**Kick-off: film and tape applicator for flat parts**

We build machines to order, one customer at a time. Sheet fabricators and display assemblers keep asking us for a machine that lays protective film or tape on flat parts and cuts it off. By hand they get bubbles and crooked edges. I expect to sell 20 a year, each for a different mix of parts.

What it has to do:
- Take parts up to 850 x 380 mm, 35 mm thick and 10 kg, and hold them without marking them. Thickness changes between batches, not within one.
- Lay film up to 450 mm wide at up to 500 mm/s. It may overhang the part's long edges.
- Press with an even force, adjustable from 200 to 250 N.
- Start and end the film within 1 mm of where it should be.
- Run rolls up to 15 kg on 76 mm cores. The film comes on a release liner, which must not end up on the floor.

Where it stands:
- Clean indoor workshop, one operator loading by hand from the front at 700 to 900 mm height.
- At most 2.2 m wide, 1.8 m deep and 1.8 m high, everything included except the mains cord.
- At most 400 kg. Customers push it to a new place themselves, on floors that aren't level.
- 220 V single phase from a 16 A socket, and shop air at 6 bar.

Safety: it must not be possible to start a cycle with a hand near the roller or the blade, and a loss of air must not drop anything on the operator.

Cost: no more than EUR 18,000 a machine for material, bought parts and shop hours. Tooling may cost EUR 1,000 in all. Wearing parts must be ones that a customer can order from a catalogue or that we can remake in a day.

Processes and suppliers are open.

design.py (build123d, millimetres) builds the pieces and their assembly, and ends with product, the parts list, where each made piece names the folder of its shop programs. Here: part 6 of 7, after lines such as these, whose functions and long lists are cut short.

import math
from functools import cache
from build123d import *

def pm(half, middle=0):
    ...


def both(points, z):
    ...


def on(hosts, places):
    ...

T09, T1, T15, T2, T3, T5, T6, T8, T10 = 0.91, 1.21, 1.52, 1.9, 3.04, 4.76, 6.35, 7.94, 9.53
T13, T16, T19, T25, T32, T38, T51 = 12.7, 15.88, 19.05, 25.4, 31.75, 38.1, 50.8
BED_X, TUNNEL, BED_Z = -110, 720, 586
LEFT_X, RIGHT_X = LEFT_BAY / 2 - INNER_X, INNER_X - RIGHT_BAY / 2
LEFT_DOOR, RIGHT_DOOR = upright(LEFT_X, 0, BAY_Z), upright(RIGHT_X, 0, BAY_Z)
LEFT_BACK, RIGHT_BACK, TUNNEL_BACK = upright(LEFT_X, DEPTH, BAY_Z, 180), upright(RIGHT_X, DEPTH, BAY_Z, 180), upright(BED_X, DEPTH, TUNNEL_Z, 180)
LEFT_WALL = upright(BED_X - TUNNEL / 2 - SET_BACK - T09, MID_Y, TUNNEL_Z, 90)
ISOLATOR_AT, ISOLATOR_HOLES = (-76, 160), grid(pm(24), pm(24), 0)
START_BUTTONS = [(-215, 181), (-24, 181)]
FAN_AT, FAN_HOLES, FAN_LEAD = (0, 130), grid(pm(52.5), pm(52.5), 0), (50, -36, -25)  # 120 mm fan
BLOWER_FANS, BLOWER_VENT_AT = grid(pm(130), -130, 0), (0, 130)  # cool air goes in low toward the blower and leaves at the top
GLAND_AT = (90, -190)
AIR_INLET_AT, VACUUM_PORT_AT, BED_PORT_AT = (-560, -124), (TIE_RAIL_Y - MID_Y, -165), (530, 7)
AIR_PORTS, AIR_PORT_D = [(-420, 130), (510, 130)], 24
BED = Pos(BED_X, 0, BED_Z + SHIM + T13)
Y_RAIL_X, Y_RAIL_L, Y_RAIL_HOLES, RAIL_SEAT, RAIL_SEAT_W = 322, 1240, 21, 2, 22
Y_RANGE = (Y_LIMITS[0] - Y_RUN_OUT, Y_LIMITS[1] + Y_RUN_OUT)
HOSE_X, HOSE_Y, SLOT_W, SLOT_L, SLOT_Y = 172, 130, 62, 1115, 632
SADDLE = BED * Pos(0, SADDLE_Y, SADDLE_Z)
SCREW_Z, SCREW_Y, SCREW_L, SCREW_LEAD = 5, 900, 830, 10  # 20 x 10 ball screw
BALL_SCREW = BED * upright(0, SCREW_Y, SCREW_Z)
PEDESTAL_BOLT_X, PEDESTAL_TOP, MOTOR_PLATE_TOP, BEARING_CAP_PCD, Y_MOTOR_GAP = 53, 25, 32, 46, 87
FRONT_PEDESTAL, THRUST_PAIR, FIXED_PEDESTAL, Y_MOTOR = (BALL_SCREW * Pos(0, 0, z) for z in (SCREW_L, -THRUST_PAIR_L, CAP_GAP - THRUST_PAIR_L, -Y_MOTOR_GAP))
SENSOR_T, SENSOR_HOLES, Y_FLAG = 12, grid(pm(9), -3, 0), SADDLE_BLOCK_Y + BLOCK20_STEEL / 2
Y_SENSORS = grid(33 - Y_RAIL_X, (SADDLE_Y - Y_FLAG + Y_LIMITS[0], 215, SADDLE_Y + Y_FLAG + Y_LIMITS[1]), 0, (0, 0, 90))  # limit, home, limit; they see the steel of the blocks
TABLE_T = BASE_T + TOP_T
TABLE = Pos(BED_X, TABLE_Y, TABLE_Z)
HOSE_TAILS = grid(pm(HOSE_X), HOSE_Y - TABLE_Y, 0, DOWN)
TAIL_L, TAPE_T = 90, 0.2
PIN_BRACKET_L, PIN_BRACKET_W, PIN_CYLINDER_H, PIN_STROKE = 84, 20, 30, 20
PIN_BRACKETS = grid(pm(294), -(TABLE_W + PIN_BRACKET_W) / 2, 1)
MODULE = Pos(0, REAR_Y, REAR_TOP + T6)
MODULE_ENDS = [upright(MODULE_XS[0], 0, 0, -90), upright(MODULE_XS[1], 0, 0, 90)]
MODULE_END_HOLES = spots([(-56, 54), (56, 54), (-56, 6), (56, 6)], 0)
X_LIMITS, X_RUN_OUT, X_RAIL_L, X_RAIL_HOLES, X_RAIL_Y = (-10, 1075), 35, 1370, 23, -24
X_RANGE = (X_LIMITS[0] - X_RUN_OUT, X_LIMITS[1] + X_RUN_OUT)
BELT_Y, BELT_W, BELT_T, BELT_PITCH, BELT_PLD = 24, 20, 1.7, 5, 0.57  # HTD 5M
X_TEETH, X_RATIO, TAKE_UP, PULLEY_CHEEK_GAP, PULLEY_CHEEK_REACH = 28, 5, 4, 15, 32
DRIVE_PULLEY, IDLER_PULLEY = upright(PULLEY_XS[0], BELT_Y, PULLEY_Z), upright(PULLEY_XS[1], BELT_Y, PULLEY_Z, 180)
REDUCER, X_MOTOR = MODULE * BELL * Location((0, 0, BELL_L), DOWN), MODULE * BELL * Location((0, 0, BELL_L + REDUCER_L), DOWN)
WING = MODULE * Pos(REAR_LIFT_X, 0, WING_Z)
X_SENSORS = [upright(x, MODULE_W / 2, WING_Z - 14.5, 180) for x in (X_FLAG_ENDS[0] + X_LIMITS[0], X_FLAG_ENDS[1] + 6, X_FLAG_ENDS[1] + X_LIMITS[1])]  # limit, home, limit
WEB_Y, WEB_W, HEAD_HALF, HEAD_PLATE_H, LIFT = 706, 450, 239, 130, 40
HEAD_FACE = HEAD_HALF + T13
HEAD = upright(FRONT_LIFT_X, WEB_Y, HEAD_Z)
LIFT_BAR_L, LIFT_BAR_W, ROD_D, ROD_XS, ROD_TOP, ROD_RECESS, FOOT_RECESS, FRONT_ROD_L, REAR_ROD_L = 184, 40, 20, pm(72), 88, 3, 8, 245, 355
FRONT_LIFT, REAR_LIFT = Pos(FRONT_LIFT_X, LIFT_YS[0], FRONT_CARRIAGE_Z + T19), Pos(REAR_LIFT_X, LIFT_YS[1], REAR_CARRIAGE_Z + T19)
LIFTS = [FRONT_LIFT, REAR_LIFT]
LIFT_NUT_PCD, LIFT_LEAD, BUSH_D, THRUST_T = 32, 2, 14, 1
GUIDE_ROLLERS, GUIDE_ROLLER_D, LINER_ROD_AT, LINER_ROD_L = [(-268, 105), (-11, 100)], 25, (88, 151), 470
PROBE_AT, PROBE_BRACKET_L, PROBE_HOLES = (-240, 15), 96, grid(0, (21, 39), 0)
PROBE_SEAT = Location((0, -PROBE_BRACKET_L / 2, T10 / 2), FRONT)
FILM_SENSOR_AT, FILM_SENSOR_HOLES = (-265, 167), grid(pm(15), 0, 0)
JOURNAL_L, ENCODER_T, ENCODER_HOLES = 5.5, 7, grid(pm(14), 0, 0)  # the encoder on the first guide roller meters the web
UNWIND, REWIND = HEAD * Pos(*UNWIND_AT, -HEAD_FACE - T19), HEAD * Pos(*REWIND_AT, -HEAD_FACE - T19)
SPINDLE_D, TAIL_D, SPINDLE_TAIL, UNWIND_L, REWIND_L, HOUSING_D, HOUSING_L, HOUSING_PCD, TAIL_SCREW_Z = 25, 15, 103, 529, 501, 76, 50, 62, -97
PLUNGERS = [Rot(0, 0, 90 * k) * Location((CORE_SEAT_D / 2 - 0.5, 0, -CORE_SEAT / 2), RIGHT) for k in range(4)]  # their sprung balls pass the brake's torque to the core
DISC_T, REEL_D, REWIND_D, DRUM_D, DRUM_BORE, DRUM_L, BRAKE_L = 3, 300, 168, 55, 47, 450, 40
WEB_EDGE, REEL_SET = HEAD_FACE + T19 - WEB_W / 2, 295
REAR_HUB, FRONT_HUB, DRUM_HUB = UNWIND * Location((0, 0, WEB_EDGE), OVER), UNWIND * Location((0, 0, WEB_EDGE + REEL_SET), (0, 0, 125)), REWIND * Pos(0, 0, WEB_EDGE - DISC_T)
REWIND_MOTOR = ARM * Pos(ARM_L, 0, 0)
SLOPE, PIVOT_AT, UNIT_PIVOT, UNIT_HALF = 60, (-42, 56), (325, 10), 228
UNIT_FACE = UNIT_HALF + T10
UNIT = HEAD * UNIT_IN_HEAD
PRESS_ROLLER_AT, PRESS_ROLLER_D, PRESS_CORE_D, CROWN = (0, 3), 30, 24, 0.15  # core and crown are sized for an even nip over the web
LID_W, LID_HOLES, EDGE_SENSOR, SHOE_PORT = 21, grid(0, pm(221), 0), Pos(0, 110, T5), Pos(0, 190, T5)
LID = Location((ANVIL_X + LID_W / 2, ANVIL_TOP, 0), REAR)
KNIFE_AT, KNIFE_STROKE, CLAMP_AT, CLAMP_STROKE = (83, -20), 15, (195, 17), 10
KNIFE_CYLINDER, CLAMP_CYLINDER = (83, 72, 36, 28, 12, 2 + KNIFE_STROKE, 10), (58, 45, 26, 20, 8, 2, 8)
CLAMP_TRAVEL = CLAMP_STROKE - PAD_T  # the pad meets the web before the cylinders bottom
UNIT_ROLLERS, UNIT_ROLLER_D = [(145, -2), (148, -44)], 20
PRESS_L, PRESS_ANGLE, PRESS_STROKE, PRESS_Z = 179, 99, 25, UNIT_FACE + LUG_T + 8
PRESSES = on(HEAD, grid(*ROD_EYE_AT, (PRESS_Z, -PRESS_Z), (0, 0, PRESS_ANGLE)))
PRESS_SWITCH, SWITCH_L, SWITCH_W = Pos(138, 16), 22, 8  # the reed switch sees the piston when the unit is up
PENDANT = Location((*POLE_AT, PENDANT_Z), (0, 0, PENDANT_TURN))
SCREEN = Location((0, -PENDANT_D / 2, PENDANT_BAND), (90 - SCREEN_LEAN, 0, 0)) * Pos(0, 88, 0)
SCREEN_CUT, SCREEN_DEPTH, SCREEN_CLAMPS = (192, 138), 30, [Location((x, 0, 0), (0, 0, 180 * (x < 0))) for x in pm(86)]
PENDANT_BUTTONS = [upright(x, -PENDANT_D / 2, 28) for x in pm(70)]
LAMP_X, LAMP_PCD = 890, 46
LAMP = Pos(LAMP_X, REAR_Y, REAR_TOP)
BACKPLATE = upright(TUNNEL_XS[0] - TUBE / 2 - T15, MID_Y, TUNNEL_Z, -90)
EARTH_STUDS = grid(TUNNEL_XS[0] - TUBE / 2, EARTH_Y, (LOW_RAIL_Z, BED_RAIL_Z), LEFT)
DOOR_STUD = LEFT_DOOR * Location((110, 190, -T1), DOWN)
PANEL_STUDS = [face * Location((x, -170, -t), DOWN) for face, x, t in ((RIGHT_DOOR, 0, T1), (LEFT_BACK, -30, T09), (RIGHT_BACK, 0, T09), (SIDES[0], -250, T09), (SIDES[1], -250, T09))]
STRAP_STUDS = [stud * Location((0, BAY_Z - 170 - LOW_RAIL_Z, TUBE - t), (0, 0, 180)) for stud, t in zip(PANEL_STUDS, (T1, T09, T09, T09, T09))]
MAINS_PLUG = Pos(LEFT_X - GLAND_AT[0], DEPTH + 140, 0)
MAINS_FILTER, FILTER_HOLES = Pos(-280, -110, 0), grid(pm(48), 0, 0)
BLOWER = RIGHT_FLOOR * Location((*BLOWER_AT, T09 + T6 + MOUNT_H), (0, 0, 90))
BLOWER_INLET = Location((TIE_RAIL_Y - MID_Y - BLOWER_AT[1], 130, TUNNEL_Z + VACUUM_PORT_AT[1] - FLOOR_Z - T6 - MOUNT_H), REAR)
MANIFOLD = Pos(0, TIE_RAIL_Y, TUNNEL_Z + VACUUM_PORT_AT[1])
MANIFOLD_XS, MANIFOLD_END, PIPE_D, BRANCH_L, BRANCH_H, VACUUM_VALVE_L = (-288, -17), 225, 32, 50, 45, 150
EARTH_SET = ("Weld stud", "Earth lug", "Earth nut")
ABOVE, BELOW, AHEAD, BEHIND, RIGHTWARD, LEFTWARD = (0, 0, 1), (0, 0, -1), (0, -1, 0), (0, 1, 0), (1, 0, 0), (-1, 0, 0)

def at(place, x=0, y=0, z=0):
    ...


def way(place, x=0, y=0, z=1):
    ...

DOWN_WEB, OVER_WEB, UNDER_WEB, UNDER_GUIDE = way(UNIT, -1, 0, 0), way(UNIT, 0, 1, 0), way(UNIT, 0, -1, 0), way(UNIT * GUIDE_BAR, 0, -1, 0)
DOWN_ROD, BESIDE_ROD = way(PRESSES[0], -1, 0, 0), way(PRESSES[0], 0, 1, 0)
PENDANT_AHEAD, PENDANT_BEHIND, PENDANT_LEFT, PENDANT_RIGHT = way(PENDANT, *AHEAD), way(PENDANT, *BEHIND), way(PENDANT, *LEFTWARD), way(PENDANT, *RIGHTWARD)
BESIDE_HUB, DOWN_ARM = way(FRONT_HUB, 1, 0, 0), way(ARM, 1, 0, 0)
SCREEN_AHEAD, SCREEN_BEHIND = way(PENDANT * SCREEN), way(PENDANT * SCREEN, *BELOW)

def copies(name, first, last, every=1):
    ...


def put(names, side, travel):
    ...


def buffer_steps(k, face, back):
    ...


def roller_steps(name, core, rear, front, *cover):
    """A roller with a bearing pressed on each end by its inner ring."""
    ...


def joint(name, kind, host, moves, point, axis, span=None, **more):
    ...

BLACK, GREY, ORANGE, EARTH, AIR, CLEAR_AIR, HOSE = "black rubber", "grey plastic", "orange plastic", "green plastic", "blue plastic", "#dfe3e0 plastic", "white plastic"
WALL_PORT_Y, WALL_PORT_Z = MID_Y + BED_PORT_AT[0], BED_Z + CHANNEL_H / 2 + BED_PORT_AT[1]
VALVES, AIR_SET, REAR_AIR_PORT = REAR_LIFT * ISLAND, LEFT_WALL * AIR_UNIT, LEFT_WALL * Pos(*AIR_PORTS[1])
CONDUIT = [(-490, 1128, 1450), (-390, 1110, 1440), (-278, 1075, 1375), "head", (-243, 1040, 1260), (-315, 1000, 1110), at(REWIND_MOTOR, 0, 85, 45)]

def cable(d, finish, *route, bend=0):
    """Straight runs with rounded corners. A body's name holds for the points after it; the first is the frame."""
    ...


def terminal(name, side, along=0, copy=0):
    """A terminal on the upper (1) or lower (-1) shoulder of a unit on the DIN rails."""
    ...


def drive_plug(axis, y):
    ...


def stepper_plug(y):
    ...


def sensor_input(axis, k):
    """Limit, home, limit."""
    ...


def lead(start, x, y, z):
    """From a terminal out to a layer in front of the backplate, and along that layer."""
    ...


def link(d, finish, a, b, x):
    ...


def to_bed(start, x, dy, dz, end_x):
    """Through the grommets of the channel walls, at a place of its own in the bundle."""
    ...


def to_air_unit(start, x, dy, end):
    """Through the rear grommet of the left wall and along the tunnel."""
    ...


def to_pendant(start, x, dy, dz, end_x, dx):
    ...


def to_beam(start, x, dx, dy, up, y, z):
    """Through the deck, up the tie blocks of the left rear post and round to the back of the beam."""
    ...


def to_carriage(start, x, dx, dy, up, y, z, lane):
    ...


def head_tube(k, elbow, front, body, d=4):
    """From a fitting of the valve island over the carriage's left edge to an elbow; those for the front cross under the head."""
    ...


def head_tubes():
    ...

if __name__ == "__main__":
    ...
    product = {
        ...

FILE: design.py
        "joints": [
            joint("Y", "slide", "frame", "table", at(SADDLE, Y_RAIL_X, 0, -15), BEHIND, Y_RANGE),
            joint("X", "slide", "frame", "carriage", at(WING, 0, X_RAIL_Y, -40), RIGHTWARD, X_RANGE),
            joint("lift", "slide", "carriage", "head", at(REAR_LIFT, ROD_XS[0]), ABOVE, (0, LIFT), holds_by=["Lift nut-2", "Lift screw-2"]),
            joint("swing", "hinge", "head", "unit", at(HEAD, *PIVOT_AT), AHEAD),
            joint("front barrel", "hinge", "head", "front barrel", at(PRESSES[0], PRESS_L), AHEAD),
            joint("rear barrel", "hinge", "head", "rear barrel", at(PRESSES[1], PRESS_L), AHEAD),
            joint("press", "slide", "front barrel", "front rod", at(PRESSES[0], 80), DOWN_ROD, (0, PRESS_STROKE)),
            joint("rear press", "slide", "rear barrel", "rear rod", at(PRESSES[1], 80), DOWN_ROD),
            joint("knife", "slide", "unit", "knife", at(UNIT, *KNIFE_AT), OVER_WEB, (0, KNIFE_STROKE)),
            joint("clamp", "slide", "unit", "clamp", at(UNIT, *CLAMP_AT), UNDER_WEB, (0, CLAMP_TRAVEL)),
            joint("unwind", "hinge", "head", "unwind", at(UNWIND), AHEAD, holds_by=["Powder brake-1", "Brake rotor-1"]),
            joint("rewind", "hinge", "head", "rewind", at(REWIND), AHEAD),
            joint("rewind rotor", "hinge", "head", "rewind rotor", at(REWIND_MOTOR), AHEAD),
            joint("ball screw", "hinge", "frame", "ball screw", at(BALL_SCREW), AHEAD),
            joint("drive pulley", "hinge", "frame", "drive pulley", at(MODULE * DRIVE_PULLEY), BEHIND),
            joint("idler pulley", "hinge", "frame", "idler pulley", at(MODULE * IDLER_PULLEY), BEHIND),
            joint("X rotor", "hinge", "frame", "X rotor", at(X_MOTOR), BEHIND),
            *[joint(name, "hinge", "head", name, at(lift, z=ROD_TOP), ABOVE) for name, lift in zip(("front handwheel", "rear handwheel"), LIFTS)],
            *[joint(name, "hinge", "head", name, at(HEAD, *p), AHEAD) for name, p in zip(("first guide roller", "second guide roller"), GUIDE_ROLLERS)],
            *[joint(name, "hinge", "unit", name, at(UNIT, *p), AHEAD) for name, p in zip(("press roller", "hold-down roller", "liner roller"), [PRESS_ROLLER_AT] + UNIT_ROLLERS)],
            *[joint(name, "slide", "table", name, at(TABLE * p), ABOVE, (0, PIN_STROKE)) for name, p in zip(("left pin", "right pin"), PIN_BRACKETS)],
        ],
        "loops": [
            {"between": ["front rod", "unit"], "at": at(PRESSES[0]), "axis": AHEAD},
            {"between": ["rear rod", "unit"], "at": at(PRESSES[1]), "axis": AHEAD},
        ],
        "stops": [
            {"joint": "Y", "at": Y_RANGE[0], "between": ["Saddle-1", "Buffer-1"]},
            {"joint": "Y", "at": Y_RANGE[1], "between": ["Saddle-1", "Buffer-2"]},
            {"joint": "X", "at": X_RANGE[0], "between": ["Slider-1", "Buffer-3"]},
            {"joint": "X", "at": X_RANGE[1], "between": ["Slider-1", "Buffer-4"]},
            {"joint": "lift", "at": 0, "between": ["Rod collar-3", "Long ball bush-1"]},
            {"joint": "lift", "at": LIFT, "between": ["Front head plate-1", "Front carriage-1"]},
            {"joint": "clamp", "at": CLAMP_TRAVEL, "between": ["Clamp pad-1", "Peel plate-1"]},
        ],
        "couples": [
            {"follows": "ball screw", "drive": "Y", "ratio": 360 / SCREW_LEAD, "between": ["Ball screw-1", "Ball nut-1"], "unit": True},
            {"follows": "drive pulley", "drive": "X", "ratio": 360 / (X_TEETH * BELT_PITCH), "between": ["X pulley-1", "Belt clamp-1"], "belt": "X belt-1"},
            {"follows": "idler pulley", "drive": "drive pulley", "between": ["X pulley-2", "X pulley-1"], "belt": "X belt-1"},
            {"follows": "X rotor", "drive": "drive pulley", "ratio": X_RATIO, "between": ["Reducer input-1", "Reducer output-1"], "unit": True},
            # the clutch is set to 5 N m and slips only if the liner jams
            {"follows": "rewind rotor", "drive": "rewind", "between": ["Motor pulley-1", "Slip clutch-1"], "belt": "Rewind belt-1"},
            {"follows": "front handwheel", "drive": "lift", "ratio": 360 / LIFT_LEAD, "between": ["Lift screw-1", "Lift nut-1"], "unit": True},
            {"follows": "rear handwheel", "drive": "lift", "ratio": 360 / LIFT_LEAD, "between": ["Lift screw-2", "Lift nut-2"], "unit": True},
        ],
        "drives": [
            {"joint": "Y", "by": ["Servo-1", "Servo shaft-1"], "rated": 715, "peak": 2150, "speed": 500},  # 1.27 N m on a 10 mm lead
            {"joint": "X", "by": ["Servo-2", "Servo shaft-2"], "rated": 255, "peak": 765, "speed": 500},  # 1.27 N m, 5:1, 140 mm a turn
            # the press regulators feed the cap ends with 1 to 2 bar, which gives 170 to 280 N on the roller; the rod ends lift at 6 bar
            # a pilot check, opened by the pressure ahead of the regulator, shuts each rod end, so that the raised unit stays up when the valves vent
            {"joint": "press", "by": ["Press cylinder-1", "Press rod-1"], "rated": 247, "peak": 295, "speed": 150},
            {"joint": "knife", "by": ["Knife cylinder-1", "Knife rod-1"], "rated": 141, "peak": 188, "speed": 300},
            {"joint": "clamp", "by": ["Clamp cylinder-1", "Clamp rod-1"], "rated": 51, "peak": 68, "speed": 200},
            {"joint": "rewind", "by": ["Feed motor-1", "Feed motor shaft-1"], "rated": 4.2, "peak": 5, "speed": 1200},  # 1.5 N m running, 45:15
            {"joint": "left pin", "by": ["Pin cylinder-1", "Locating pin-1"], "rated": 30, "peak": 47, "speed": 100},
            {"joint": "right pin", "by": ["Pin cylinder-2", "Locating pin-2"], "rated": 30, "peak": 47, "speed": 100},
        ],
        "tools": [{"on": "Table top-1", "at": at(TABLE, z=TABLE_T), "payload_kg": 10}, {"on": "Unwind spindle-1", "at": at(UNWIND, z=WEB_EDGE + WEB_W / 2), "payload_kg": 15}],
        # 220 V, 7 A (C10, 30 mA): plug, gland, isolator, breaker, filter; from there the 24 V supply, and through two contactors in series
        #   the X and Y servo drives (2.8 A, 8.5 A peak each) and the blower's starter (2.7 A). Cords have three cores of 1.5 mm2.
        # Earth: from the cord to the terminal row, and from there to the studs of frame and left door, the Y bed and the X module.
        #   The other five panels round the two bays each have a strap from a stud of their own to a stud on the frame.
        # 24 V, 10 A from the supply (6.8 A drawn), fused at the terminal row: PLC, touch panel, safety relays, relays, stepper drive, three fans, lamp, sensors.
        # Each servo: an orange motor cable and a grey encoder cable from its drive, which takes pulses from the PLC. Neither has a brake.
        #   The limit sensors go to their drive's overtravel inputs, which brake at peak torque; the home sensors go to the PLC.
        # Relay block: 12 of its 16 relays switch the island's nine coils, the pin valve, the vacuum valve and the blower's starter.
        # Head: one 25-core chain cable from the relay block to the valve island's terminals, which feed the coils, the powder brake
        #   (0.4 A from its controller), the web encoder, and the part, film, edge, blade and unit-up sensors.
        #   The PLC moves Y, and brings the roller onto or off the table in X, only while both unit-up switches are closed.
        # Film feed: the stepper drive takes pulses from the PLC and feeds the motor (4 A) by a chain cable of its own and the conduit.
        #   The PLC counts the web encoder (0.08 mm a pulse) from the edge sensor's signal on, eases the brake while it feeds the film's end out,
        #   and matches the liner's speed to X while it laminates.
        # Start buttons: the NO and the NC contact of each go by a lead of their own to the two-hand relay. Its contacts, in series with the
        #   safety relay's, hold the drives' quick-stop inputs and the 24 V of the press, clamp and knife coils; one tells the PLC.
        # Stop button: both NC contacts go to the safety relay. At once it opens the drives' quick-stop inputs, tells the PLC, and drops the dump valve
        #   and the 24 V of relay block and stepper drive; the press valves centre and vent the cap ends. After 0.2 s it opens the drives' STO inputs and both contactors.
        #   The pendant's green button resets it, through two cores of the touch panel's cable.
        "cables": [
            # mains and earth
            cable(9, BLACK, at(MAINS_PLUG, z=12), at(MAINS_PLUG, 0, -60, 12), at(LEFT_BACK, *GLAND_AT, 80), at(LEFT_BACK, *GLAND_AT, -80), (-830, 1100, 160), (-830, 200, 160),
                  at(LEFT_DOOR * Pos(*ISOLATOR_AT), -10, -14, -130), at(LEFT_DOOR * Pos(*ISOLATOR_AT), -10, -14, -62)),
            cable(8, BLACK, *lead(terminal("Breaker", 1), -751, 150, 570), at(LEFT_DOOR * Pos(*ISOLATOR_AT), 10, 14, -62)),
            link(8, BLACK, terminal("Breaker", -1), at(BACKPLATE * MAINS_FILTER, -28, -12, 40), -720),
            link(8, BLACK, at(BACKPLATE * MAINS_FILTER, 28, 12, 40), terminal("Contactor", 1, 10), -705),
            link(8, BLACK, at(BACKPLATE * MAINS_FILTER, 28, -12, 40), terminal("Power supply", -1), -660),
            link(8, BLACK, terminal("Contactor", -1, 10), terminal("Contactor", -1, -10, 1), -630),
            link(8, BLACK, terminal("Contactor", 1, 16, 1), terminal("Blower starter", 1, -10), -640),
            *[link(8, BLACK, terminal("Contactor", 1, along, 1), drive_plug(axis, -56), x) for axis, along, x in (("X", -16, -692), ("Y", -6, -702))],
            cable(4, EARTH, at(LEFT_DOOR * Pos(*ISOLATOR_AT), -10, -7, -62), *lead(terminal("Terminal row", -1, 54), -771, 170, 570)[::-1]),  # the cord's core, from the switch's earth terminal
            cable(4, EARTH, *to_beam(terminal("Terminal row", -1, 44), -840, 13, 3, 1144, 1236, 1258), at(MODULE * MODULE_ENDS[0] * MODULE_END_HOLES[2], z=T10 + 30), at(MODULE * MODULE_ENDS[0] * MODULE_END_HOLES[2], z=T10 + 4)),
            link(4, EARTH, terminal("Terminal row", 1, 64), at(EARTH_STUDS[1], 0, 12, 1), -590),
            link(4, EARTH, terminal("Terminal row", -1, 64), at(EARTH_STUDS[0], 0, 12, 1), -610),
            cable(3, EARTH, *to_bed(terminal("Terminal row", 1, 54), -770, -7, 9, -260), *[at(Y_MOTOR, -PEDESTAL_BOLT_X - dx, MOTOR_PLATE_TOP + 2, T13 / 2) for dx in (60, 5)]),
            cable(4, EARTH, *lead(terminal("Terminal row", 1, 44), -625, 200, 560), at(DOOR_STUD, 0, 12, 60), at(DOOR_STUD, 0, 12, 2)),
            *[cable(4, EARTH, at(panel, 0, 12, 2), at(panel, 0, 12, 56), at(rail, 0, 12, 17), at(rail, 0, 12, 2)) for panel, rail in zip(PANEL_STUDS, STRAP_STUDS)],
            # 24 V and control
            link(5, GREY, terminal("Power supply", 1), terminal("Terminal row", -1, -40), -650),
            link(5, GREY, terminal("Terminal row", 1, -60), terminal("PLC", 1, 68), -615),
            link(5, GREY, terminal("Terminal row", -1, -60), terminal("Safety relay", 1, 7), -640),
            link(5, GREY, terminal("PLC", -1, 40), terminal("Brake controller", 1, 20), -610),
            link(4, GREY, terminal("Brake controller", 1, -20), terminal("Relay block", -1, -40), -636),
            link(4, GREY, terminal("Safety relay", 1, -3), terminal("Relay block", -1, 5), -655),
            cable(4, GREY, *to_air_unit(terminal("Relay block", -1, 42), -675, 5.5, at(AIR_SET, -18, 40, 44))),  # pin valve and pressure switch
            link(6, GREY, terminal("PLC", -1, 60), terminal("Relay block", -1, -20), -615),
            link(4, GREY, terminal("Relay block", -1, 30), terminal("Blower starter", 1, 10), -620),
            *[link(4, GREY, terminal("Safety relay", -1, along), terminal("Contactor", -1, 0, k), -645 - along) for k, along in enumerate(pm(4))],
            cable(4, GREY, *to_air_unit(terminal("Safety relay", 1), -665, 1, at(AIR_SET, -26, 34, 44))),  # dump valve
            *[link(5, GREY, terminal("Safety relay", -1, along), drive_plug(axis, 11), x) for axis, along, x in (("X", -8, -712), ("Y", 0, -722))],  # quick stop and STO
            link(4, GREY, terminal("Safety relay", -1, 8), terminal("PLC", 1, 45), -660),
            link(4, GREY, terminal("Two-hand relay", 1, -7), terminal("Safety relay", 1, 3), -672),
            link(4, GREY, terminal("Two-hand relay", -1, -7), terminal("PLC", 1, 55), -682),
            link(4, GREY, terminal("Two-hand relay", -1, 7), terminal("Terminal row", 1, 30), -645),
            link(5, GREY, terminal("Relay block", 1, -45), stepper_plug(-20), -730),
            link(5, GREY, terminal("PLC", -1, -35), stepper_plug(-38), -738),
            *[link(6, GREY, terminal("PLC", -1, along), drive_plug(axis, 0), x) for axis, along, x in (("X", -65, -690), ("Y", -50, -700))],
            cable(4, GREY, *lead(terminal("Terminal row", 1, -40), -735, 1230, 490), at(LEFT_BACK * Pos(*FAN_AT), *FAN_LEAD)),
            # Y axis
            *[cable(d, finish, *to_bed(drive_plug("Y", plug), x, dy, -3, -230), (lane, WALL_PORT_Y + dy, 644), (lane, y, 644), (BED_X - 9, y, 644))
              for d, finish, plug, x, dy, lane, y in ((7, ORANGE, -36, -715, -13, -160, 1069), (6, GREY, 45, -700, -5.5, -150, 1101))],
            *[cable(3, GREY, *to_bed(sensor_input("Y", k), -680 - 4 * k, -14 + 3.5 * k, 4, x), (x, 1130, 604), (x, sensor.position.Y, 604), at(BED * sensor, 0, -9, 3.3))
              for k, (sensor, x) in enumerate(zip(Y_SENSORS[::-1], (-376, -372, -368)))],
            # right bay and pendant
            cable(7, BLACK, *to_bed(terminal("Blower starter", -1), -745, 2, -3, 400), at(BLOWER, 0, 30, 380), at(BLOWER, 0, 30, 245)),
            cable(4, GREY, *to_bed(terminal("Relay block", 1, -35), -725, -2.5, 4, 350), at(BLOWER * BLOWER_INLET, 0, -180, 105), at(BLOWER * BLOWER_INLET, 0, -63, 105)),
            *[cable(4, GREY, *to_bed(terminal("Terminal row", 1, along), x, dy, 10, RIGHT_X), at(plug, z=-90), at(plug))
              for along, x, dy, plug in zip((-30, -20), (-780, -790), (7.5, 12), on(RIGHT_BACK, on(BLOWER_FANS, [Pos(*FAN_LEAD)])))],  # the blower's fans
            *[cable(4, GREY, *to_bed(terminal("Two-hand relay", 1, along), x, 2.5, dz, end_x), at(RIGHT_DOOR, *button, -120), at(RIGHT_DOOR, *button, -44 - T1))
              for along, x, dz, end_x, button in zip((0, 7), (-710, -718), (4, 10), (320, 335), START_BUTTONS)],
            cable(7, GREY, *to_pendant(terminal("PLC", 1, -25), -755, 11, -3, 460, 3), at(PENDANT * SCREEN, 0, -20, -60), at(PENDANT * SCREEN, 0, 0, -SCREEN_DEPTH)),
            cable(5, GREY, *to_pendant(terminal("Safety relay", 1, -7), -765, 8, 4, 440, -4), at(PENDANT * PENDANT_BUTTONS[1], -20, 8, -85), at(PENDANT * PENDANT_BUTTONS[1], 0, 0, -44 - T1)),
            cable(3, GREY, at(PENDANT * PENDANT_BUTTONS[0], 0, 0, -44 - T1), at(PENDANT * PENDANT_BUTTONS[0], 0, 0, -75), at(PENDANT * SCREEN, -60, -40, -55), at(PENDANT * SCREEN, -60, -40, -SCREEN_DEPTH)),
            # X axis and lamp
            *[cable(d, finish, *to_beam(drive_plug("X", plug), x, dx, 10, up, y, top), (*at(X_MOTOR, z=z)[:2], top - 30), at(X_MOTOR, 0, 42, z))
              for d, finish, plug, x, dx, up, y, top, z in ((7, ORANGE, -36, -775, 4, 1150, 1275, 1253, -82), (6, GREY, 45, -765, -5, 1158, 1290, 1245, -114))],
            *[cable(3, GREY, *to_beam(sensor_input("X", k), -780 - 4 * k, 4 * k - 4, -13, 1164 + 3.5 * k, y, 1238 - 4 * k),
                    *([(-450, y, 1238 - 4 * k), (-450, y, z - 20), (x, y, z - 20)] if x > 0 else [(x, y, 1238 - 4 * k)]), (x, y, z))
              for k, (x, y, z) in enumerate(at(MODULE * sensor, 0, -9, SENSOR_T / 2) for sensor in X_SENSORS)],
            cable(5, BLACK, *to_beam(terminal("PLC", -1, 20), -795, 12, -6, 1188, 1229, 1217), (LAMP_X - 25, 1229, 1217), at(LAMP, z=-35), at(LAMP, z=T5)),
            # head
            cable(10, BLACK, *to_carriage(terminal("Relay block", 1, 10), -805, -8, -1, 1207, 1232, 1197, 9), (-660, 1270, 1475), (-500, 1200, 1480), (-440, 1148, 1480), (-440, 1148, 1413), at(VALVES, 95, 0, 11)),
            cable(6, GREY, *to_carriage(stepper_plug(30), -826, -10, -10.5, 1179, 1232, 1224, 0), (-662, 1284, 1468), (-500, 1215, 1460), *CONDUIT, at(REWIND_MOTOR, 0, 30, 45)),
            cable(14, BLACK, "carriage", at(VALVES, 75, -14, 40), *CONDUIT, at(REWIND_MOTOR, 0, 50, 45), bend=45),  # round the feed motor's lead
            cable(5, BLACK, "carriage", at(VALVES, -95, 12, 11), (-777, 1160, 1413), (-777, 1125, 1470), "head", at(UNWIND, 0, 33, -HOUSING_L - BRAKE_L - 35), at(UNWIND, 0, 33, -HOUSING_L - BRAKE_L)),
            *[cable(3, GREY, "carriage", at(VALVES, -95, dy, 11), (-735, 1148 + dy, 1413), (x, 1100, 1413), "head", (x - 20, 1100, 1250), (x, 1000, 1150), (x, end[1], 1150), (x, *end[1:]), end)
              for dy, x, end in ((-4, -852, at(HEAD * Pos(*FILM_SENSOR_AT, HEAD_FACE), -31, 0, 6)), (-12, -858, at(HEAD * Pos(*PROBE_AT, HEAD_FACE) * PROBE_SEAT, -3, 0, 10)),
                                 (-8, -864, at(HEAD * Pos(*GUIDE_ROLLERS[0], HEAD_FACE), -19, 0, ENCODER_T / 2)))],
            *[cable(2, GREY, "carriage", at(VALVES, -95, 4 + core, z), (-765, 1152 + core, 1402 + z), (-765, 1090 + core, 1402 + z), "head", (-765, 1090 + core, 990), (-845, 1045 + core, 990),
                    (-845 + core, at(knife, z=62)[1], 990), "unit", at(knife, core - 3, 45, 62), at(knife, core - 3, 45, KNIFE_CYLINDER[2]))
              for z, knife in zip((7, 15), on(UNIT, both([KNIFE_AT], UNIT_FACE))) for core in pm(1)],  # twin leads of the blade-home switches
            *[cable(2, GREY, "carriage", at(VALVES, -95, 19 + core, z), (-787, 1167 + core, 1402 + z), (-787, y + core, 1402 + z), "head", (-787, y + core, 1020), (x + core, 1045, 1020),
                    (x + core, at(switch, z=side * 35)[1], 1020), barrel, at(switch, core, 0, side * 35), at(switch, core, 0, side * SWITCH_W / 2))
              for x, y, z, side, barrel, switch in ((-835, 1096, 7, 1, "front barrel", PRESSES[0] * PRESS_SWITCH), (-770, 1088, 15, -1, "rear barrel", PRESSES[1] * PRESS_SWITCH))
              for core in pm(1)],  # twin leads of the unit-up switches
            cable(3, GREY, "carriage", at(VALVES, -95, -18, 11), (-757, 1130, 1413), (-757, 1098, 1413), "head", (-757, 1098, 930),
                  "unit", at(UNIT * LID * EDGE_SENSOR, 0, 220, 18.5), at(UNIT * LID * EDGE_SENSOR, 0, 3, 18.5)),
            # air, 6 bar
            cable(8, AIR, at(LEFT_WALL, *AIR_INLET_AT, -15), at(LEFT_WALL, *AIR_INLET_AT, -60), at(LEFT_WALL, AIR_INLET_AT[0] + 40, 0, -29), at(LEFT_WALL, *AIR_PORTS[0], -29),
                  at(LEFT_WALL, *AIR_PORTS[0], 28 + T09), at(AIR_SET, -45, 0, 28)),
            cable(8, AIR, at(AIR_SET, 45, 0, 28), at(REAR_AIR_PORT, 0, -4.5, 45), *to_carriage(at(REAR_AIR_PORT, 0, -4.5, -60), -816, 3, 0, 1196, 1231, 1208, -9.5),
                  (-665, 1300, 1460), at(VALVES, -55, 80, 11), at(VALVES, -55, 22, 11)),
            *head_tubes(),
            head_tube(12, UNIT * LID * SHOE_PORT, False, "unit", 6),  # from the ejector to the anvil
            *[cable(4, AIR, at(AIR_SET, -16, dy * 3, 55), at(AIR_SET, -16, dy * 3, 100), at(AIR_SET, 660, dy * 3, 100), (BED_X + x, 1000, 500 + dy),
                    "table", (BED_X + x, 500, 510), (BED_X + x, HOSE_Y, 520), (BED_X + x, HOSE_Y, 720), at(TABLE * pin, 0, 60, -18), at(TABLE * pin, 0, 9.5, -18))
              for dy, x, pin in zip(pm(2.5), pm(HOSE_X + 25), PIN_BRACKETS)],
            # vacuum: each table hose has the slack to bow sideways on three diameters or more as its tail passes over the manifold
            cable(PIPE_D + 4, HOSE, "table", at(TABLE * HOSE_TAILS[0], z=TAIL_L), at(TABLE * HOSE_TAILS[0], z=270), (-125, 340, 365),
                  "frame", (-5, 570, 455), at(MANIFOLD, MANIFOLD_XS[0], -BRANCH_L, 300), at(MANIFOLD, MANIFOLD_XS[0], -BRANCH_L, BRANCH_H), bend=190),
            cable(PIPE_D + 4, HOSE, "table", at(TABLE * HOSE_TAILS[1], z=TAIL_L), at(TABLE * HOSE_TAILS[1], z=160), (88, 165, 470), (122, 265, 150),
                  "frame", (75, 500, 470), at(MANIFOLD, MANIFOLD_XS[1], -BRANCH_L, 290), at(MANIFOLD, MANIFOLD_XS[1], -BRANCH_L, BRANCH_H), bend=190),
            cable(PIPE_D + 4, HOSE, at(MANIFOLD, MANIFOLD_END), at(BLOWER * BLOWER_INLET, z=VACUUM_VALVE_L)),
        ],
        "order": [
            {"group": "cabinet", "steps": [
                {"put": ["Long rail-1", "Long rail-2"]},
                put(copies("Corner leg", 1, 4), ABOVE, 50),
                put(copies("Tunnel leg", 1, 4), ABOVE, 560),
                put(["Left top rail-1", "Left top rail-2"], ABOVE, 50),
                put(["Right top rail-1", "Right top rail-2"], ABOVE, 50),
                put(["Cross rail-1", "Cross rail-2"], ABOVE, 150),
                put(["Backplate rail-1", "Backplate rail-2"], ABOVE, 600),
                put(copies("Depth rail", 1, 10), ABOVE, 600),
                {"put": ["Left wall-1"], "path": [(150, 0, 0), (0, 0, 600)]},
                {"put": ["Right wall-1"], "path": [(-150, 0, 0), (0, 0, 600)]},
                put(["Tie rail-1"], ABOVE, 600),
                put(copies("Foot plate", 1, 4), BELOW, 20),
                put(copies("Bed pad", 1, 8), ABOVE, 130),
                {"put": ["Left floor-1"], "path": [(0, 0, 60), (-420, 0, 0)]},
                {"put": ["Right floor-1"], "path": [(0, 0, 60), (640, 0, 0)]},
                put([*copies("Corner tab", 1, 8), *copies("Corner tab", 29, 32)], AHEAD, 20),
                put(copies("Corner tab", 9, 20), BEHIND, 20),
                put(copies("Corner tab", 21, 24), LEFTWARD, 20),
                put(copies("Corner tab", 25, 28), RIGHTWARD, 20),
                {"put": ["Blower bearer-1", "Blower bearer-2"], "path": [(0, 0, 60), (640, 0, 0)]},
                {"put": ["Channel wall-1"], "path": [(20, 0, 0), (0, 0, 150)]},
                {"put": ["Channel wall-2"], "path": [(-20, 0, 0), (0, 0, 150)]},
                put(["Left deck-1"], ABOVE, 30),
                put(["Right deck-1"], ABOVE, 30),
                put(["Left strip-1"], ABOVE, 20),
                put(["Right strip-1"], ABOVE, 20),
            ]},
            {"put": ["@cabinet"]},
            {"put": ["Weld stud-1", "Weld stud-2"], "path": [(-200, 0, 0), (0, 0, 50), (-300, 0, 0)]},
            {"put": copies("Rivet nut", 1, 6), "path": [(-200, 0, 0), (0, 0, 50), (-300, 0, 0)]},
            put(copies("Rivet nut", 7, 10), ABOVE, 30),
            put(["Rivet nut-27", "Rivet nut-28"], RIGHTWARD, 30),
            *[{"put": [f"{name}-{k}"], "path": [way(stud, z=30), (0, 0, 150), way(stud, z=-150)]} for name in EARTH_SET for k, stud in enumerate(STRAP_STUDS, 9)],
            {"group": "foot 1", "steps": [
                {"put": ["Foot-1", "Foot pad-1"]},
                put(["Foot nut-1"], ABOVE, 70),
            ]},
            put(["@foot 1"], BELOW, 50),
            {"group": "foot 2", "steps": [
                {"put": ["Foot-2", "Foot pad-2"]},
                put(["Foot nut-2"], ABOVE, 70),
            ]},
            put(["@foot 2"], BELOW, 130),
            {"group": "foot 3", "steps": [
                {"put": ["Foot-3", "Foot pad-3"]},
                put(["Foot nut-3"], ABOVE, 70),
            ]},
            put(["@foot 3"], BELOW, 130),
            {"group": "foot 4", "steps": [
                {"put": ["Foot-4", "Foot pad-4"]},
                put(["Foot nut-4"], ABOVE, 70),
            ]},
            put(["@foot 4"], BELOW, 130),
            put(copies("Castor", 1, 4), BELOW, 110),
            {"group": "bed", "steps": [
                {"put": ["Bed plate-1"]},
                put(["Bed bar-1", "Bed bar-2"], BELOW, 20),
                put(copies("Bed bar screw", 1, 8), BELOW, 60),
                put(["Y rail-1", "Y rail-2"], ABOVE, 20),
                put(copies("Y rail screw", 1, 42), ABOVE, 30),
                put(copies("Y block", 1, 4), AHEAD, 420),
                {"group": "ball screw", "steps": [
                    {"put": ["Ball screw-1", "Ball nut-1"]},
                    put(["Nut bracket-1"], BEHIND, 800),
                    put(copies("Ball nut screw", 1, 4), AHEAD, 40),
                    {"group": "fixed bearing", "steps": [
                        {"put": ["Fixed pedestal-1"]},
                        put(["Thrust bearing-1", "Thrust bearing race-1"], BEHIND, 30),
                        put(["Thrust bearing-2", "Thrust bearing race-2"], BEHIND, 20),
                        put(["Bearing cap-1"], BEHIND, 20),
                        put(copies("Bearing cap screw", 1, 4), BEHIND, 30),
                    ]},
                    put(["@fixed bearing"], BEHIND, 70),
                    put(["Lock nut-1"], BEHIND, 40),
                    put(["Screw bearing-1", "Screw bearing race-1"], AHEAD, 20),
                    put(["Front pedestal-1"], AHEAD, 20),
                    put(["Coupling-1"], BEHIND, 20),
                ]},
                put(["@ball screw"], ABOVE, 60),
                put(copies("Pedestal screw", 1, 4), ABOVE, 60),
                {"group": "Y motor", "steps": [
                    {"put": ["Motor plate-1"]},
                    put(["Servo-1", "Servo shaft-1"], BEHIND, 40),
                    put(copies("Servo screw", 1, 4), BEHIND, 30),
                ]},
                {"put": ["@Y motor"], "path": [(0, 30, 0), (0, 0, 120)]},
                put(["Motor plate screw-1", "Motor plate screw-2"], ABOVE, 70),
                put(copies("Bed dowel", 1, 4), BELOW, 70),
                *buffer_steps(1, BEHIND, AHEAD),
                *buffer_steps(2, AHEAD, BEHIND),
                put(copies("Stop block screw", 1, 4), ABOVE, 70),
                put(copies("Sensor", 1, 3), ABOVE, 60),
                put(copies("Sensor screw", 1, 6), ABOVE, 30),
            ]},
            put(copies("Shim", 1, 8), ABOVE, 130),
            put(["@bed"], ABOVE, 170),
            put(copies("Bed screw", 1, 8), ABOVE, 40),
            {"group": "saddle", "steps": [
                {"put": ["Saddle-1"]},
                put(["Table riser-1", "Table riser-2"], ABOVE, 20),
                put(copies("Riser screw", 1, 4), BELOW, 40),
            ]},
            put(["@saddle"], ABOVE, 80),
            put(copies("Saddle screw", 1, 16), ABOVE, 30),
            put(copies("Nut bracket screw", 1, 4), ABOVE, 40),
            put(copies("Wall grommet", 1, 3), RIGHTWARD, 20),
            {"group": "cover frame", "steps": [
                {"put": ["Front end plate-1"]},
                put(copies("Cover bar", 1, 3), BEHIND, 20),
                put(["Rear end plate-1"], BEHIND, 20),
                put(copies("End plate screw", 1, 6), AHEAD, 30),
                put(copies("End plate screw", 7, 12), BEHIND, 30),
            ]},
            put(["Bed packer-1"], AHEAD, 40),
            put(["Bed packer-2"], BEHIND, 40),
            put(["@cover frame"], ABOVE, 160),
            put(copies("Packer screw", 1, 4), AHEAD, 30),
            put(copies("Packer screw", 5, 8), BEHIND, 30),
            put(["Bed cover-1"], ABOVE, 40),
            put(copies("Cover screw", 1, 18), ABOVE, 20),
            {"group": "table", "steps": [
                {"put": ["Table base-1"]},
                put(["Hose tail-1", "Hose tail-2"], BELOW, 20),
                put(["Hose clamp-1", "Hose clamp-2"], BELOW, 30),
                put(["Pin bracket-1", "Pin bracket-2"], AHEAD, 20),
                put(copies("Pin bracket screw", 1, 4), AHEAD, 40),
                put(["Pin cylinder-1", "Pin cylinder-2", "Locating pin-1", "Locating pin-2"], BELOW, 120),
                put(copies("Pin cylinder screw", 1, 4), ABOVE, 40),
            ]},
            put(["@table"], ABOVE, 100),
            put(copies("Bonded seal", 1, 4), ABOVE, 30),
            put(copies("Table screw", 1, 4), ABOVE, 40),
            put(["Cord seal-1", "Cord seal-2"], ABOVE, 20),
            put(["Table top-1"], ABOVE, 20),
            put(copies("Table top screw", 1, 18), ABOVE, 30),
            put(["Masking tape-1"], ABOVE, 20),
            put(["Polyimide tape-1"], ABOVE, 50),
            {"group": "front bridge", "steps": [
                {"put": ["Front beam-1"]},
                put(copies("Slot nut", 1, 16), RIGHTWARD, 1480),
                put(["Front post-1", "Front post-2"], ABOVE, 460),
                put(["Beam screw-1", "Beam screw-2"], LEFTWARD, 100),
                put(["Beam screw-3", "Beam screw-4"], RIGHTWARD, 100),
                put(["Post plate-1", "Post plate-2"], BELOW, 20),
                put(copies("Post screw", 1, 8), BELOW, 40),
                put(["Rail plate-1"], ABOVE, 20),
                put(copies("Slot screw", 1, 16), ABOVE, 30),
            ]},
            put(copies("Shim", 9, 16), ABOVE, 90),
            put(["@front bridge"], ABOVE, 90),
            put(copies("Deck washer", 1, 8), ABOVE, 40),
            put(copies("Deck screw", 1, 8), ABOVE, 40),
            put(["Front rail-1"], ABOVE, 20),
            put(copies("Front rail screw", 1, 27), ABOVE, 30),
            put(["Front block-1", "Front block-2", "Front block caps-1", "Front block caps-2"], LEFTWARD, 450),
            put(["End stop-1", "End stop-2"], ABOVE, 30),
            put(copies("End stop screw", 1, 4), ABOVE, 50),
            {"group": "rear bridge", "steps": [
                {"put": ["Rear beam-1"]},
                put(copies("Slot nut", 17, 27), RIGHTWARD, 1500),
                put(["Rear post-1", "Rear post-2"], ABOVE, 560),
                put(copies("Beam screw", 5, 8), LEFTWARD, 100),
                put(copies("Beam screw", 9, 12), RIGHTWARD, 100),
                put(["Post plate-3", "Post plate-4"], BELOW, 20),
                put(copies("Post screw", 9, 16), BELOW, 40),
                put(["Module plate-1"], ABOVE, 20),
                put(copies("Module plate screw", 1, 8), ABOVE, 30),
            ]},
            put(copies("Shim", 17, 24), ABOVE, 510),
            put(["@rear bridge"], ABOVE, 510),
            put(copies("Deck washer", 9, 16), ABOVE, 40),
            put(copies("Deck screw", 9, 16), ABOVE, 40),
            {"group": "X module", "steps": [
                {"put": ["Module base-1"]},
                {"group": "drive pulley", "steps": [
                    {"put": ["Drive shaft-1"]},
                    put(["X pulley-1"], AHEAD, 50),
                    put(["Spring pin-1"], ABOVE, 50),
                    {"group": "drive pulley cheek 1", "steps": [
                        {"put": ["Pulley cheek-1"]},
                        put(["Pulley bearing-1", "Pulley bearing race-1"], AHEAD, 20),
                    ]},
                    put(["@drive pulley cheek 1"], BEHIND, 50),
                    {"group": "drive pulley cheek 2", "steps": [
                        {"put": ["Pulley cheek-2"]},
                        put(["Pulley bearing-2", "Pulley bearing race-2"], BEHIND, 20),
                    ]},
                    put(["@drive pulley cheek 2"], AHEAD, 20),
                ]},
                {"put": ["@drive pulley"], "path": [(0, -38, 0), (0, 0, 90)]},
                {"group": "idler pulley", "steps": [
                    {"put": ["Idler shaft-1"]},
                    put(["X pulley-2"], BEHIND, 50),
                    put(["Spring pin-2"], ABOVE, 50),
                    {"group": "idler pulley cheek 1", "steps": [
                        {"put": ["Pulley cheek-3"]},
                        put(["Pulley bearing-3", "Pulley bearing race-3"], BEHIND, 20),
                    ]},
                    put(["@idler pulley cheek 1"], AHEAD, 20),
                    {"group": "idler pulley cheek 2", "steps": [
                        {"put": ["Pulley cheek-4"]},
                        put(["Pulley bearing-4", "Pulley bearing race-4"], AHEAD, 20),
                    ]},
                    put(["@idler pulley cheek 2"], BEHIND, 20),
                ]},
                {"put": ["@idler pulley"], "path": [(0, 0, 90)]},
                {"put": ["X belt-1"], "in_place": "threaded"},
                put(["Drive end-1"], LEFTWARD, 130),
                put(["Idler end-1"], RIGHTWARD, 130),
                put(copies("Module end screw", 1, 4), LEFTWARD, 30),
                put(copies("Module end screw", 5, 8), RIGHTWARD, 30),
                put(copies("Pulley cheek screw", 1, 4), LEFTWARD, 40),
                put(copies("Tension screw", 1, 4), RIGHTWARD, 40),
                put(["X rail-1"], ABOVE, 100),
                put(copies("X rail screw", 1, X_RAIL_HOLES), ABOVE, 30),
                {"put": ["X block-1"], "path": [(1310, 0, 0), (0, 0, 110)]},
                {"put": ["X block-2"], "path": [(1215, 0, 0), (0, 0, 110)]},
                *buffer_steps(3, RIGHTWARD, LEFTWARD),
                *buffer_steps(4, LEFTWARD, RIGHTWARD),
                put(copies("Stop block screw", 5, 8), ABOVE, 70),
                put(["Bell spigot-1"], BEHIND, 50),
                put(["Shaft key-1"], ABOVE, 60),
                put(["Keyed coupling-1"], BEHIND, 70),

                {"group": "X drive", "steps": [
                    {"put": ["Coupling bell-1"]},
                    put(["Reducer-1", "Reducer output-1", "Reducer input-1"], BEHIND, 40),
                    put(copies("Reducer screw", 1, 4), AHEAD, 70),
                    put(["Servo-2", "Servo shaft-2"], BEHIND, 40),
                    put(copies("Servo screw", 5, 8), BEHIND, 30),
                    put(["Input set screw-1"], ABOVE, 30),
                ]},
                put(["@X drive"], BEHIND, 70),
                put(copies("Bell screw", 1, 3), BEHIND, 80),
                put(copies("Sensor", 4, 6), BEHIND, 260),
                put(copies("Sensor screw", 7, 12), BEHIND, 30),
                {"put": ["Belt clamp-1"], "path": [(0, 0, -3), (0, -45, 0), (0, 0, 70)]},
                put(["Slider-1"], ABOVE, 70),
                {"group": "wing", "steps": [
                    {"put": ["Wing plate-1"]},
                    put(["Sensor flag-1"], BELOW, 20),
                    put(["Flag screw-1", "Flag screw-2"], BELOW, 20),
                ]},
                put(["@wing"], ABOVE, 50),
                put(copies("Slider screw", 1, 8), ABOVE, 50),
                put(copies("Belt clamp screw", 1, 6), ABOVE, 30),
                put(["Module hood-1"], ABOVE, 30),
                put(copies("Hood screw", 1, 4), ABOVE, 20),
            ]},
            put(["@X module"], ABOVE, 40),
            put(copies("Module screw", 1, 18), BELOW, 30),
            put(["Carriage riser-1", "Carriage riser-2"], ABOVE, 40),
            {"group": "head", "steps": [
                {"put": ["Rear head plate-1"]},
                put(copies("Head tie", 1, 4), AHEAD, 20),
                put(copies("Tie screw", 1, 8), BEHIND, 40),
                roller_steps("first guide roller", "Guide roller-1", 1, 3),
                put(["@first guide roller"], AHEAD, 490),
                put(["Encoder magnet-1"], AHEAD, 20),
                roller_steps("second guide roller", "Guide roller-2", 2, 4),
                put(["@second guide roller"], AHEAD, 500),
                put(["Front head plate-1"], AHEAD, 20),
                put(copies("Tie screw", 9, 16), AHEAD, 40),
                {"group": "unit", "steps": [
                    {"put": ["Rear cheek-1"]},
                    {"group": "anvil", "steps": [
                        {"put": ["Anvil-1"]},
                        put(["Anvil lid-1"], OVER_WEB, 20),
                        put(["Lid screw-1", "Lid screw-2"], OVER_WEB, 20),
                        put(["Edge sensor-1"], OVER_WEB, 40),
                        put(["Sensor nut-1"], OVER_WEB, 30),
                        put(["Vacuum elbow-1"], OVER_WEB, 30),
                    ]},
                    put(["@anvil"], AHEAD, 20),
                    put(["Anvil screw-3", "Anvil screw-4"], BEHIND, 30),
                    put(["Peel plate-1"], AHEAD, 470),
                    put(["Guide bar-1"], AHEAD, 470),
                    roller_steps("hold-down roller", "Unit roller-1", 5, 7),
                    put(["@hold-down roller"], AHEAD, 470),
                    roller_steps("liner roller", "Unit roller-2", 6, 8),
                    put(["@liner roller"], AHEAD, 470),
                    put(["Brush-1"], AHEAD, 470),
                    put(["Front cheek-1"], AHEAD, 20),
                    put(["Anvil screw-1", "Anvil screw-2"], AHEAD, 30),
                    put(["Peel plate screw-1", "Peel plate screw-2"], AHEAD, 30),
                    put(["Peel plate screw-3", "Peel plate screw-4"], BEHIND, 30),
                    put(["Guide bar screw-1", "Guide bar screw-2"], AHEAD, 30),
                    put(["Guide bar screw-3", "Guide bar screw-4"], BEHIND, 30),
                    put(["Wing screw-1"], AHEAD, 30),
                    put(["Wing screw-2"], BEHIND, 30),
                    put(["Liner guide-1"], UNDER_GUIDE, 50),
                    put(copies("Liner guide screw", 1, 3), UNDER_GUIDE, 20),
                    roller_steps("press roller", "Press core-1", 10, 9, {"put": ["Press sleeve-1"], "in_place": "poured"}),
                    put(["@press roller"], DOWN_WEB, 30),
                    put(["Nose dowel-1", "Nose dowel-2"], AHEAD, 20),
                    put(["Nose dowel-3", "Nose dowel-4"], BEHIND, 20),
                    put(["Nose arm-1"], AHEAD, 20),
                    put(["Nose arm-2"], BEHIND, 20),
                    put(["Nose screw-1", "Nose screw-2"], AHEAD, 40),
                    put(["Nose screw-3", "Nose screw-4"], BEHIND, 40),
                    put(["Flanged bush-1"], AHEAD, 30),
                    put(["Flanged bush-2"], BEHIND, 30),
                    put(["Press lug-1"], AHEAD, 20),
                    put(["Press lug-2"], BEHIND, 20),
                    put(["Lug screw-1", "Lug screw-2"], AHEAD, 50),
                    put(["Lug screw-3", "Lug screw-4"], BEHIND, 50),
                    {"group": "clamp bar", "steps": [
                        {"put": ["Clamp bar-1"]},
                        put(["Clamp pad-1"], UNDER_WEB, 20),
                    ]},
                    put(["@clamp bar"], AHEAD, 540),
                    put(["Clamp cylinder-1", "Clamp rod-1"], AHEAD, 40),
                    put(["Clamp cylinder-2", "Clamp rod-2"], BEHIND, 40),
                    put(copies("Clamp cylinder screw", 1, 4), AHEAD, 40),
                    put(copies("Clamp cylinder screw", 5, 8), BEHIND, 40),
                    put(copies("Clamp bar screw", 1, 4), UNDER_WEB, 30),
                    put(["Knife cylinder-1", "Knife rod-1"], AHEAD, 40),
                    put(["Knife cylinder-2", "Knife rod-2"], BEHIND, 40),
                    put(copies("Knife cylinder screw", 1, 4), AHEAD, 50),
                    put(copies("Knife cylinder screw", 5, 8), BEHIND, 50),
                    {"group": "knife", "steps": [
                        {"put": ["Knife bar-1"]},
                        put(["Blade-1"], DOWN_WEB, 20),
                        put(copies("Blade screw", 1, 5), DOWN_WEB, 20),
                    ]},
                    put(["@knife"], UNDER_WEB, 70),
                    put(copies("Knife bar screw", 1, 4), UNDER_WEB, 30),
                    put(["Small elbow-1", "Small elbow-2", "Small elbow-5", "Small elbow-6"], AHEAD, 20),
                    put(["Small elbow-3", "Small elbow-4", "Small elbow-7", "Small elbow-8"], BEHIND, 20),
                ]},
                put(["@unit"], DOWN_WEB, 210),
                put(["Pivot screw-1"], AHEAD, 40),
                put(["Pivot screw-2"], BEHIND, 40),
                put(["Probe bracket-1"], AHEAD, 50),
                put(["Probe-1"], BELOW, 240),
                put(["Film sensor-1"], AHEAD, 70),
                put(copies("Bracket screw", 1, 4), AHEAD, 30),
                put(["Web encoder-1"], AHEAD, 70),
                put(["Encoder screw-1", "Encoder screw-2"], AHEAD, 30),
                put(["Press spacer-1"], AHEAD, 50),
                put(["Press spacer-2"], BEHIND, 50),
                {"group": "front press cylinder", "steps": [
                    {"put": ["Press cylinder-1", "Press rod-1"]},
                    put(["Rod nut-1"], DOWN_ROD, 30),
                    put(["Rod end-1"], DOWN_ROD, 30),
                    put(["Large elbow-1", "Large elbow-2"], BESIDE_ROD, 20),
                ]},
                put(["@front press cylinder"], AHEAD, 50),
                {"group": "rear press cylinder", "steps": [
                    {"put": ["Press cylinder-2", "Press rod-2"]},
                    put(["Rod nut-2"], DOWN_ROD, 30),
                    put(["Rod end-2"], DOWN_ROD, 30),
                    put(["Large elbow-3", "Large elbow-4"], BESIDE_ROD, 20),
                ]},
                put(["@rear press cylinder"], BEHIND, 50),
                put(["Barrel pin-1"], AHEAD, 50),
                put(["Barrel pin-2"], BEHIND, 50),
                put(["Rod pin-1"], AHEAD, 50),
                put(["Rod pin-2"], BEHIND, 50),
                put(["Liner rod-1"], AHEAD, 540),
                put(["Liner rod screw-1"], BEHIND, 50),
                {"group": "unwind", "steps": [
                    {"put": ["Spindle housing-1"]},
                    put(["Spindle bearing-1", "Spindle bearing race-1"], AHEAD, 20),
                    put(["Unwind upright-1"], AHEAD, 20),
                    put(copies("Housing screw", 1, 4), AHEAD, 40),
                    put(["Unwind spindle-1"], AHEAD, 130),
                    put(["Tail bearing-1", "Tail bearing race-1"], BEHIND, 70),
                    put(["Upright rib-1"], BEHIND, 110),
                    put(copies("Rib screw", 1, 4), BEHIND, 80),
                    put(["Powder brake-1", "Brake rotor-1"], BEHIND, 60),
                    put(copies("Brake screw", 1, 4), BEHIND, 60),
                    put(["Tail set screw-1"], ABOVE, 20),
                ]},
                put(["@unwind"], BEHIND, 560),
                {"group": "rewind", "steps": [
                    {"put": ["Spindle housing-2"]},
                    put(["Spindle bearing-2", "Spindle bearing race-2"], AHEAD, 20),
                    put(["Rewind upright-1"], AHEAD, 20),
                    put(copies("Housing screw", 5, 8), AHEAD, 40),
                    put(["Rewind spindle-1"], AHEAD, 130),
                    put(["Tail bearing-2", "Tail bearing race-2"], BEHIND, 70),
                    put(["Motor arm-1"], BEHIND, 60),
                    put(copies("Motor arm screw", 1, 4), BEHIND, 30),
                    put(["Feed motor-1", "Feed motor shaft-1"], AHEAD, 590),
                    put(copies("Feed motor washer", 1, 4), BEHIND, 20),
                    put(copies("Feed motor screw", 1, 4), BEHIND, 20),
                    put(["Motor pulley-1"], BEHIND, 50),
                    put(["Motor set screw-1"], DOWN_ARM, 20),
                    put(["Slip clutch-1"], BEHIND, 60),
                    {"put": ["Rewind belt-1"], "in_place": "wound"},
                    put(["Tail set screw-2"], ABOVE, 20),
                    put(["Belt guard-1"], BEHIND, 60),
                    put(["Guard screw-1", "Guard screw-2"], BEHIND, 70),
                ]},
                put(["@rewind"], BEHIND, 610),
                put(copies("Upright screw", 1, 8), AHEAD, 40),
                {"group": "rear reel flange", "steps": [
                    {"put": ["Reel hub-1"]},
                    *[put([f"Ball plunger-{k}"], way(REAR_HUB * place), 30) for k, place in enumerate(PLUNGERS, 1)],
                    put(["Reel flange-1"], BEHIND, 30),
                    put(copies("Flange screw", 1, 4), BEHIND, 20),
                ]},
                put(["@rear reel flange"], AHEAD, 550),
                {"group": "front reel flange", "steps": [
                    {"put": ["Reel hub-2"]},
                    *[put([f"Ball plunger-{k}"], way(FRONT_HUB * place), 30) for k, place in enumerate(PLUNGERS, 5)],
                    put(["Reel flange-2"], AHEAD, 30),
                    put(copies("Flange screw", 5, 8), AHEAD, 20),
                ]},
                put(["@front reel flange"], AHEAD, 290),
                put(["Clamp lever-1"], BESIDE_HUB, 210),
                {"group": "drum", "steps": [
                    {"put": ["Drum hub-1"]},
                    put(["Rewind flange-1"], AHEAD, 30),
                    put(copies("Flange screw", 9, 12), AHEAD, 20),
                    put(["Rewind drum-1"], AHEAD, 30),
                    put(["Drum plug-1"], AHEAD, 30),
                ]},
                put(["@drum"], AHEAD, 540),
                put(["Hub set screw-1"], LEFTWARD, 30),
                put(["Hub set screw-2"], ABOVE, 30),
                put(["Liner clip-1"], AHEAD, 540),
                {"group": "front rods", "steps": [
                    {"put": ["Foot bar-1"]},
                    put(["Front rod-1", "Front rod-2"], ABOVE, 20),
                    put(["Rod foot screw-1", "Rod foot screw-2"], BELOW, 40),
                ]},
                put(["@front rods"], AHEAD, 50),
                {"group": "rear rods", "steps": [
                    {"put": ["Foot bar-2"]},
                    put(["Rear rod-1", "Rear rod-2"], ABOVE, 20),
                    put(["Rod foot screw-3", "Rod foot screw-4"], BELOW, 40),
                ]},
                put(["@rear rods"], BEHIND, 130),
                put(copies("Foot bar screw", 1, 3), AHEAD, 60),
                put(copies("Foot bar screw", 4, 6), BEHIND, 60),
                {"group": "front carriage", "steps": [
                    {"put": ["Front carriage-1"]},
                    put(["Ball bush-1", "Ball bush-2"], ABOVE, 80),
                    put(copies("Bush screw", 1, 8), ABOVE, 30),
                    put(["Lift nut-1", "Lift screw-1"], ABOVE, 80),
                    put(["Lift nut screw-1", "Lift nut screw-2"], ABOVE, 30),
                ]},
                put(["@front carriage"], ABOVE, 430),
                {"group": "rear carriage", "steps": [
                    {"put": ["Rear carriage-1"]},
                    put(["Long ball bush-1", "Long ball bush-2"], ABOVE, 120),
                    put(copies("Bush screw", 9, 16), ABOVE, 30),
                    put(["Lift nut-2", "Lift screw-2"], ABOVE, 80),
                    put(["Lift nut screw-3", "Lift nut screw-4"], ABOVE, 30),
                ]},
                put(["@rear carriage"], ABOVE, 240),
                put(copies("Rod collar", 1, 4), ABOVE, 360),
                put(["Collar screw-1", "Collar screw-2"], AHEAD, 40),
                put(["Collar screw-3", "Collar screw-4"], BEHIND, 40),
                {"group": "front top bar", "steps": [
                    {"put": ["Top bar-1"]},
                    put(["Flanged bush-3"], BELOW, 20),
                ]},
                put(["@front top bar"], ABOVE, 280),
                {"group": "rear top bar", "steps": [
                    {"put": ["Top bar-2"]},
                    put(["Flanged bush-4"], BELOW, 20),
                ]},
                put(["@rear top bar"], ABOVE, 90),
                put(copies("Rod screw", 1, 4), ABOVE, 40),
                put(["Handwheel-1", "Handwheel-2"], ABOVE, 260),
                put(["Handwheel set screw-1", "Handwheel set screw-2"], AHEAD, 20),
            ]},
            put(["@head"], ABOVE, 620),
            put(copies("Front carriage screw", 1, 8), ABOVE, 30),
            put(copies("Rear carriage screw", 1, 6), ABOVE, 90),
            put(["Valve island-1"], ABOVE, 180),
            put(copies("Island screw", 1, 4), ABOVE, 40),
            put(["Silencer-1"], RIGHTWARD, 30),
            put(["Chain tray-1"], BEHIND, 280),
            put(copies("Tray screw", 1, 3), BEHIND, 30),
            put(["Cable chain-1"], ABOVE, 320),
            put(["Chain screw-1", "Chain screw-2"], BELOW, 30),
            {"group": "chain arm", "steps": [
                {"put": ["Chain arm-1"]},
                put(["Chain end-1"], BELOW, 20),
                put(["Chain end screw-1", "Chain end screw-2"], BELOW, 40),
            ]},
            put(["@chain arm"], ABOVE, 200),
            put(["Chain arm screw-1", "Chain arm screw-2"], ABOVE, 30),
            put(["Deck grommet-1"], ABOVE, 890),
            put(copies("Tie block", 1, 4), LEFTWARD, 30),
            put(copies("Tie block", 5, 8), BEHIND, 30),
            put(["Lamp plate-1"], ABOVE, 310),
            put(["Lamp plate screw-1", "Lamp plate screw-2"], ABOVE, 30),
            put(["Lamp base-1", "Lamp lens-1"], ABOVE, 310),
            put(copies("Lamp screw", 1, 4), BELOW, 30),
            put(["Pole grommet-1"], ABOVE, 890),
            put(["Pole flange-1"], ABOVE, 880),
            put(copies("Pole flange screw", 1, 4), ABOVE, 30),
            put(["Pole-1"], ABOVE, 880),
            {"group": "pendant", "steps": [
                {"put": ["Pendant shell-1"]},
                put(["Pendant floor-1"], PENDANT_BEHIND, 120),
                put(["Pendant side-1"], PENDANT_RIGHT, 20),
                put(["Pendant side-2"], PENDANT_LEFT, 20),
                put(copies("Corner tab", 33, 36), PENDANT_BEHIND, 20),
                put(["Pendant grommet-1"], ABOVE, 20),
                put(["Pole flange-2"], BELOW, 20),
                put(copies("Pendant screw", 1, 4), BELOW, 40),
                put(copies("Pendant nut", 1, 4), ABOVE, 15),
                put(["Screen-1", "Screen glass-1"], SCREEN_AHEAD, 100),
                put(["Screen clamp-1", "Screen clamp-2"], SCREEN_BEHIND, 30),
                put(["Screen screw-1", "Screen screw-2"], SCREEN_BEHIND, 30),
                put(["Button bezel-1", "Button cap-1"], PENDANT_AHEAD, 30),
                put(["Button contacts-1"], PENDANT_BEHIND, 30),
                put(["Stop bezel-1", "Stop mushroom-1"], PENDANT_AHEAD, 40),
                put(["Stop contacts-1"], PENDANT_BEHIND, 30),
                put(["Pendant back-1"], PENDANT_BEHIND, 20),
                put(copies("Panel screw", 1, 4), PENDANT_BEHIND, 20),
            ]},
            put(["@pendant"], ABOVE, 530),
            put(["Pole set screw-1"], AHEAD, 20),
            put(["Pole set screw-2"], RIGHTWARD, 20),
            put(["Pole set screw-3"], PENDANT_AHEAD, 20),
            put(["Pole set screw-4"], PENDANT_LEFT, 20),
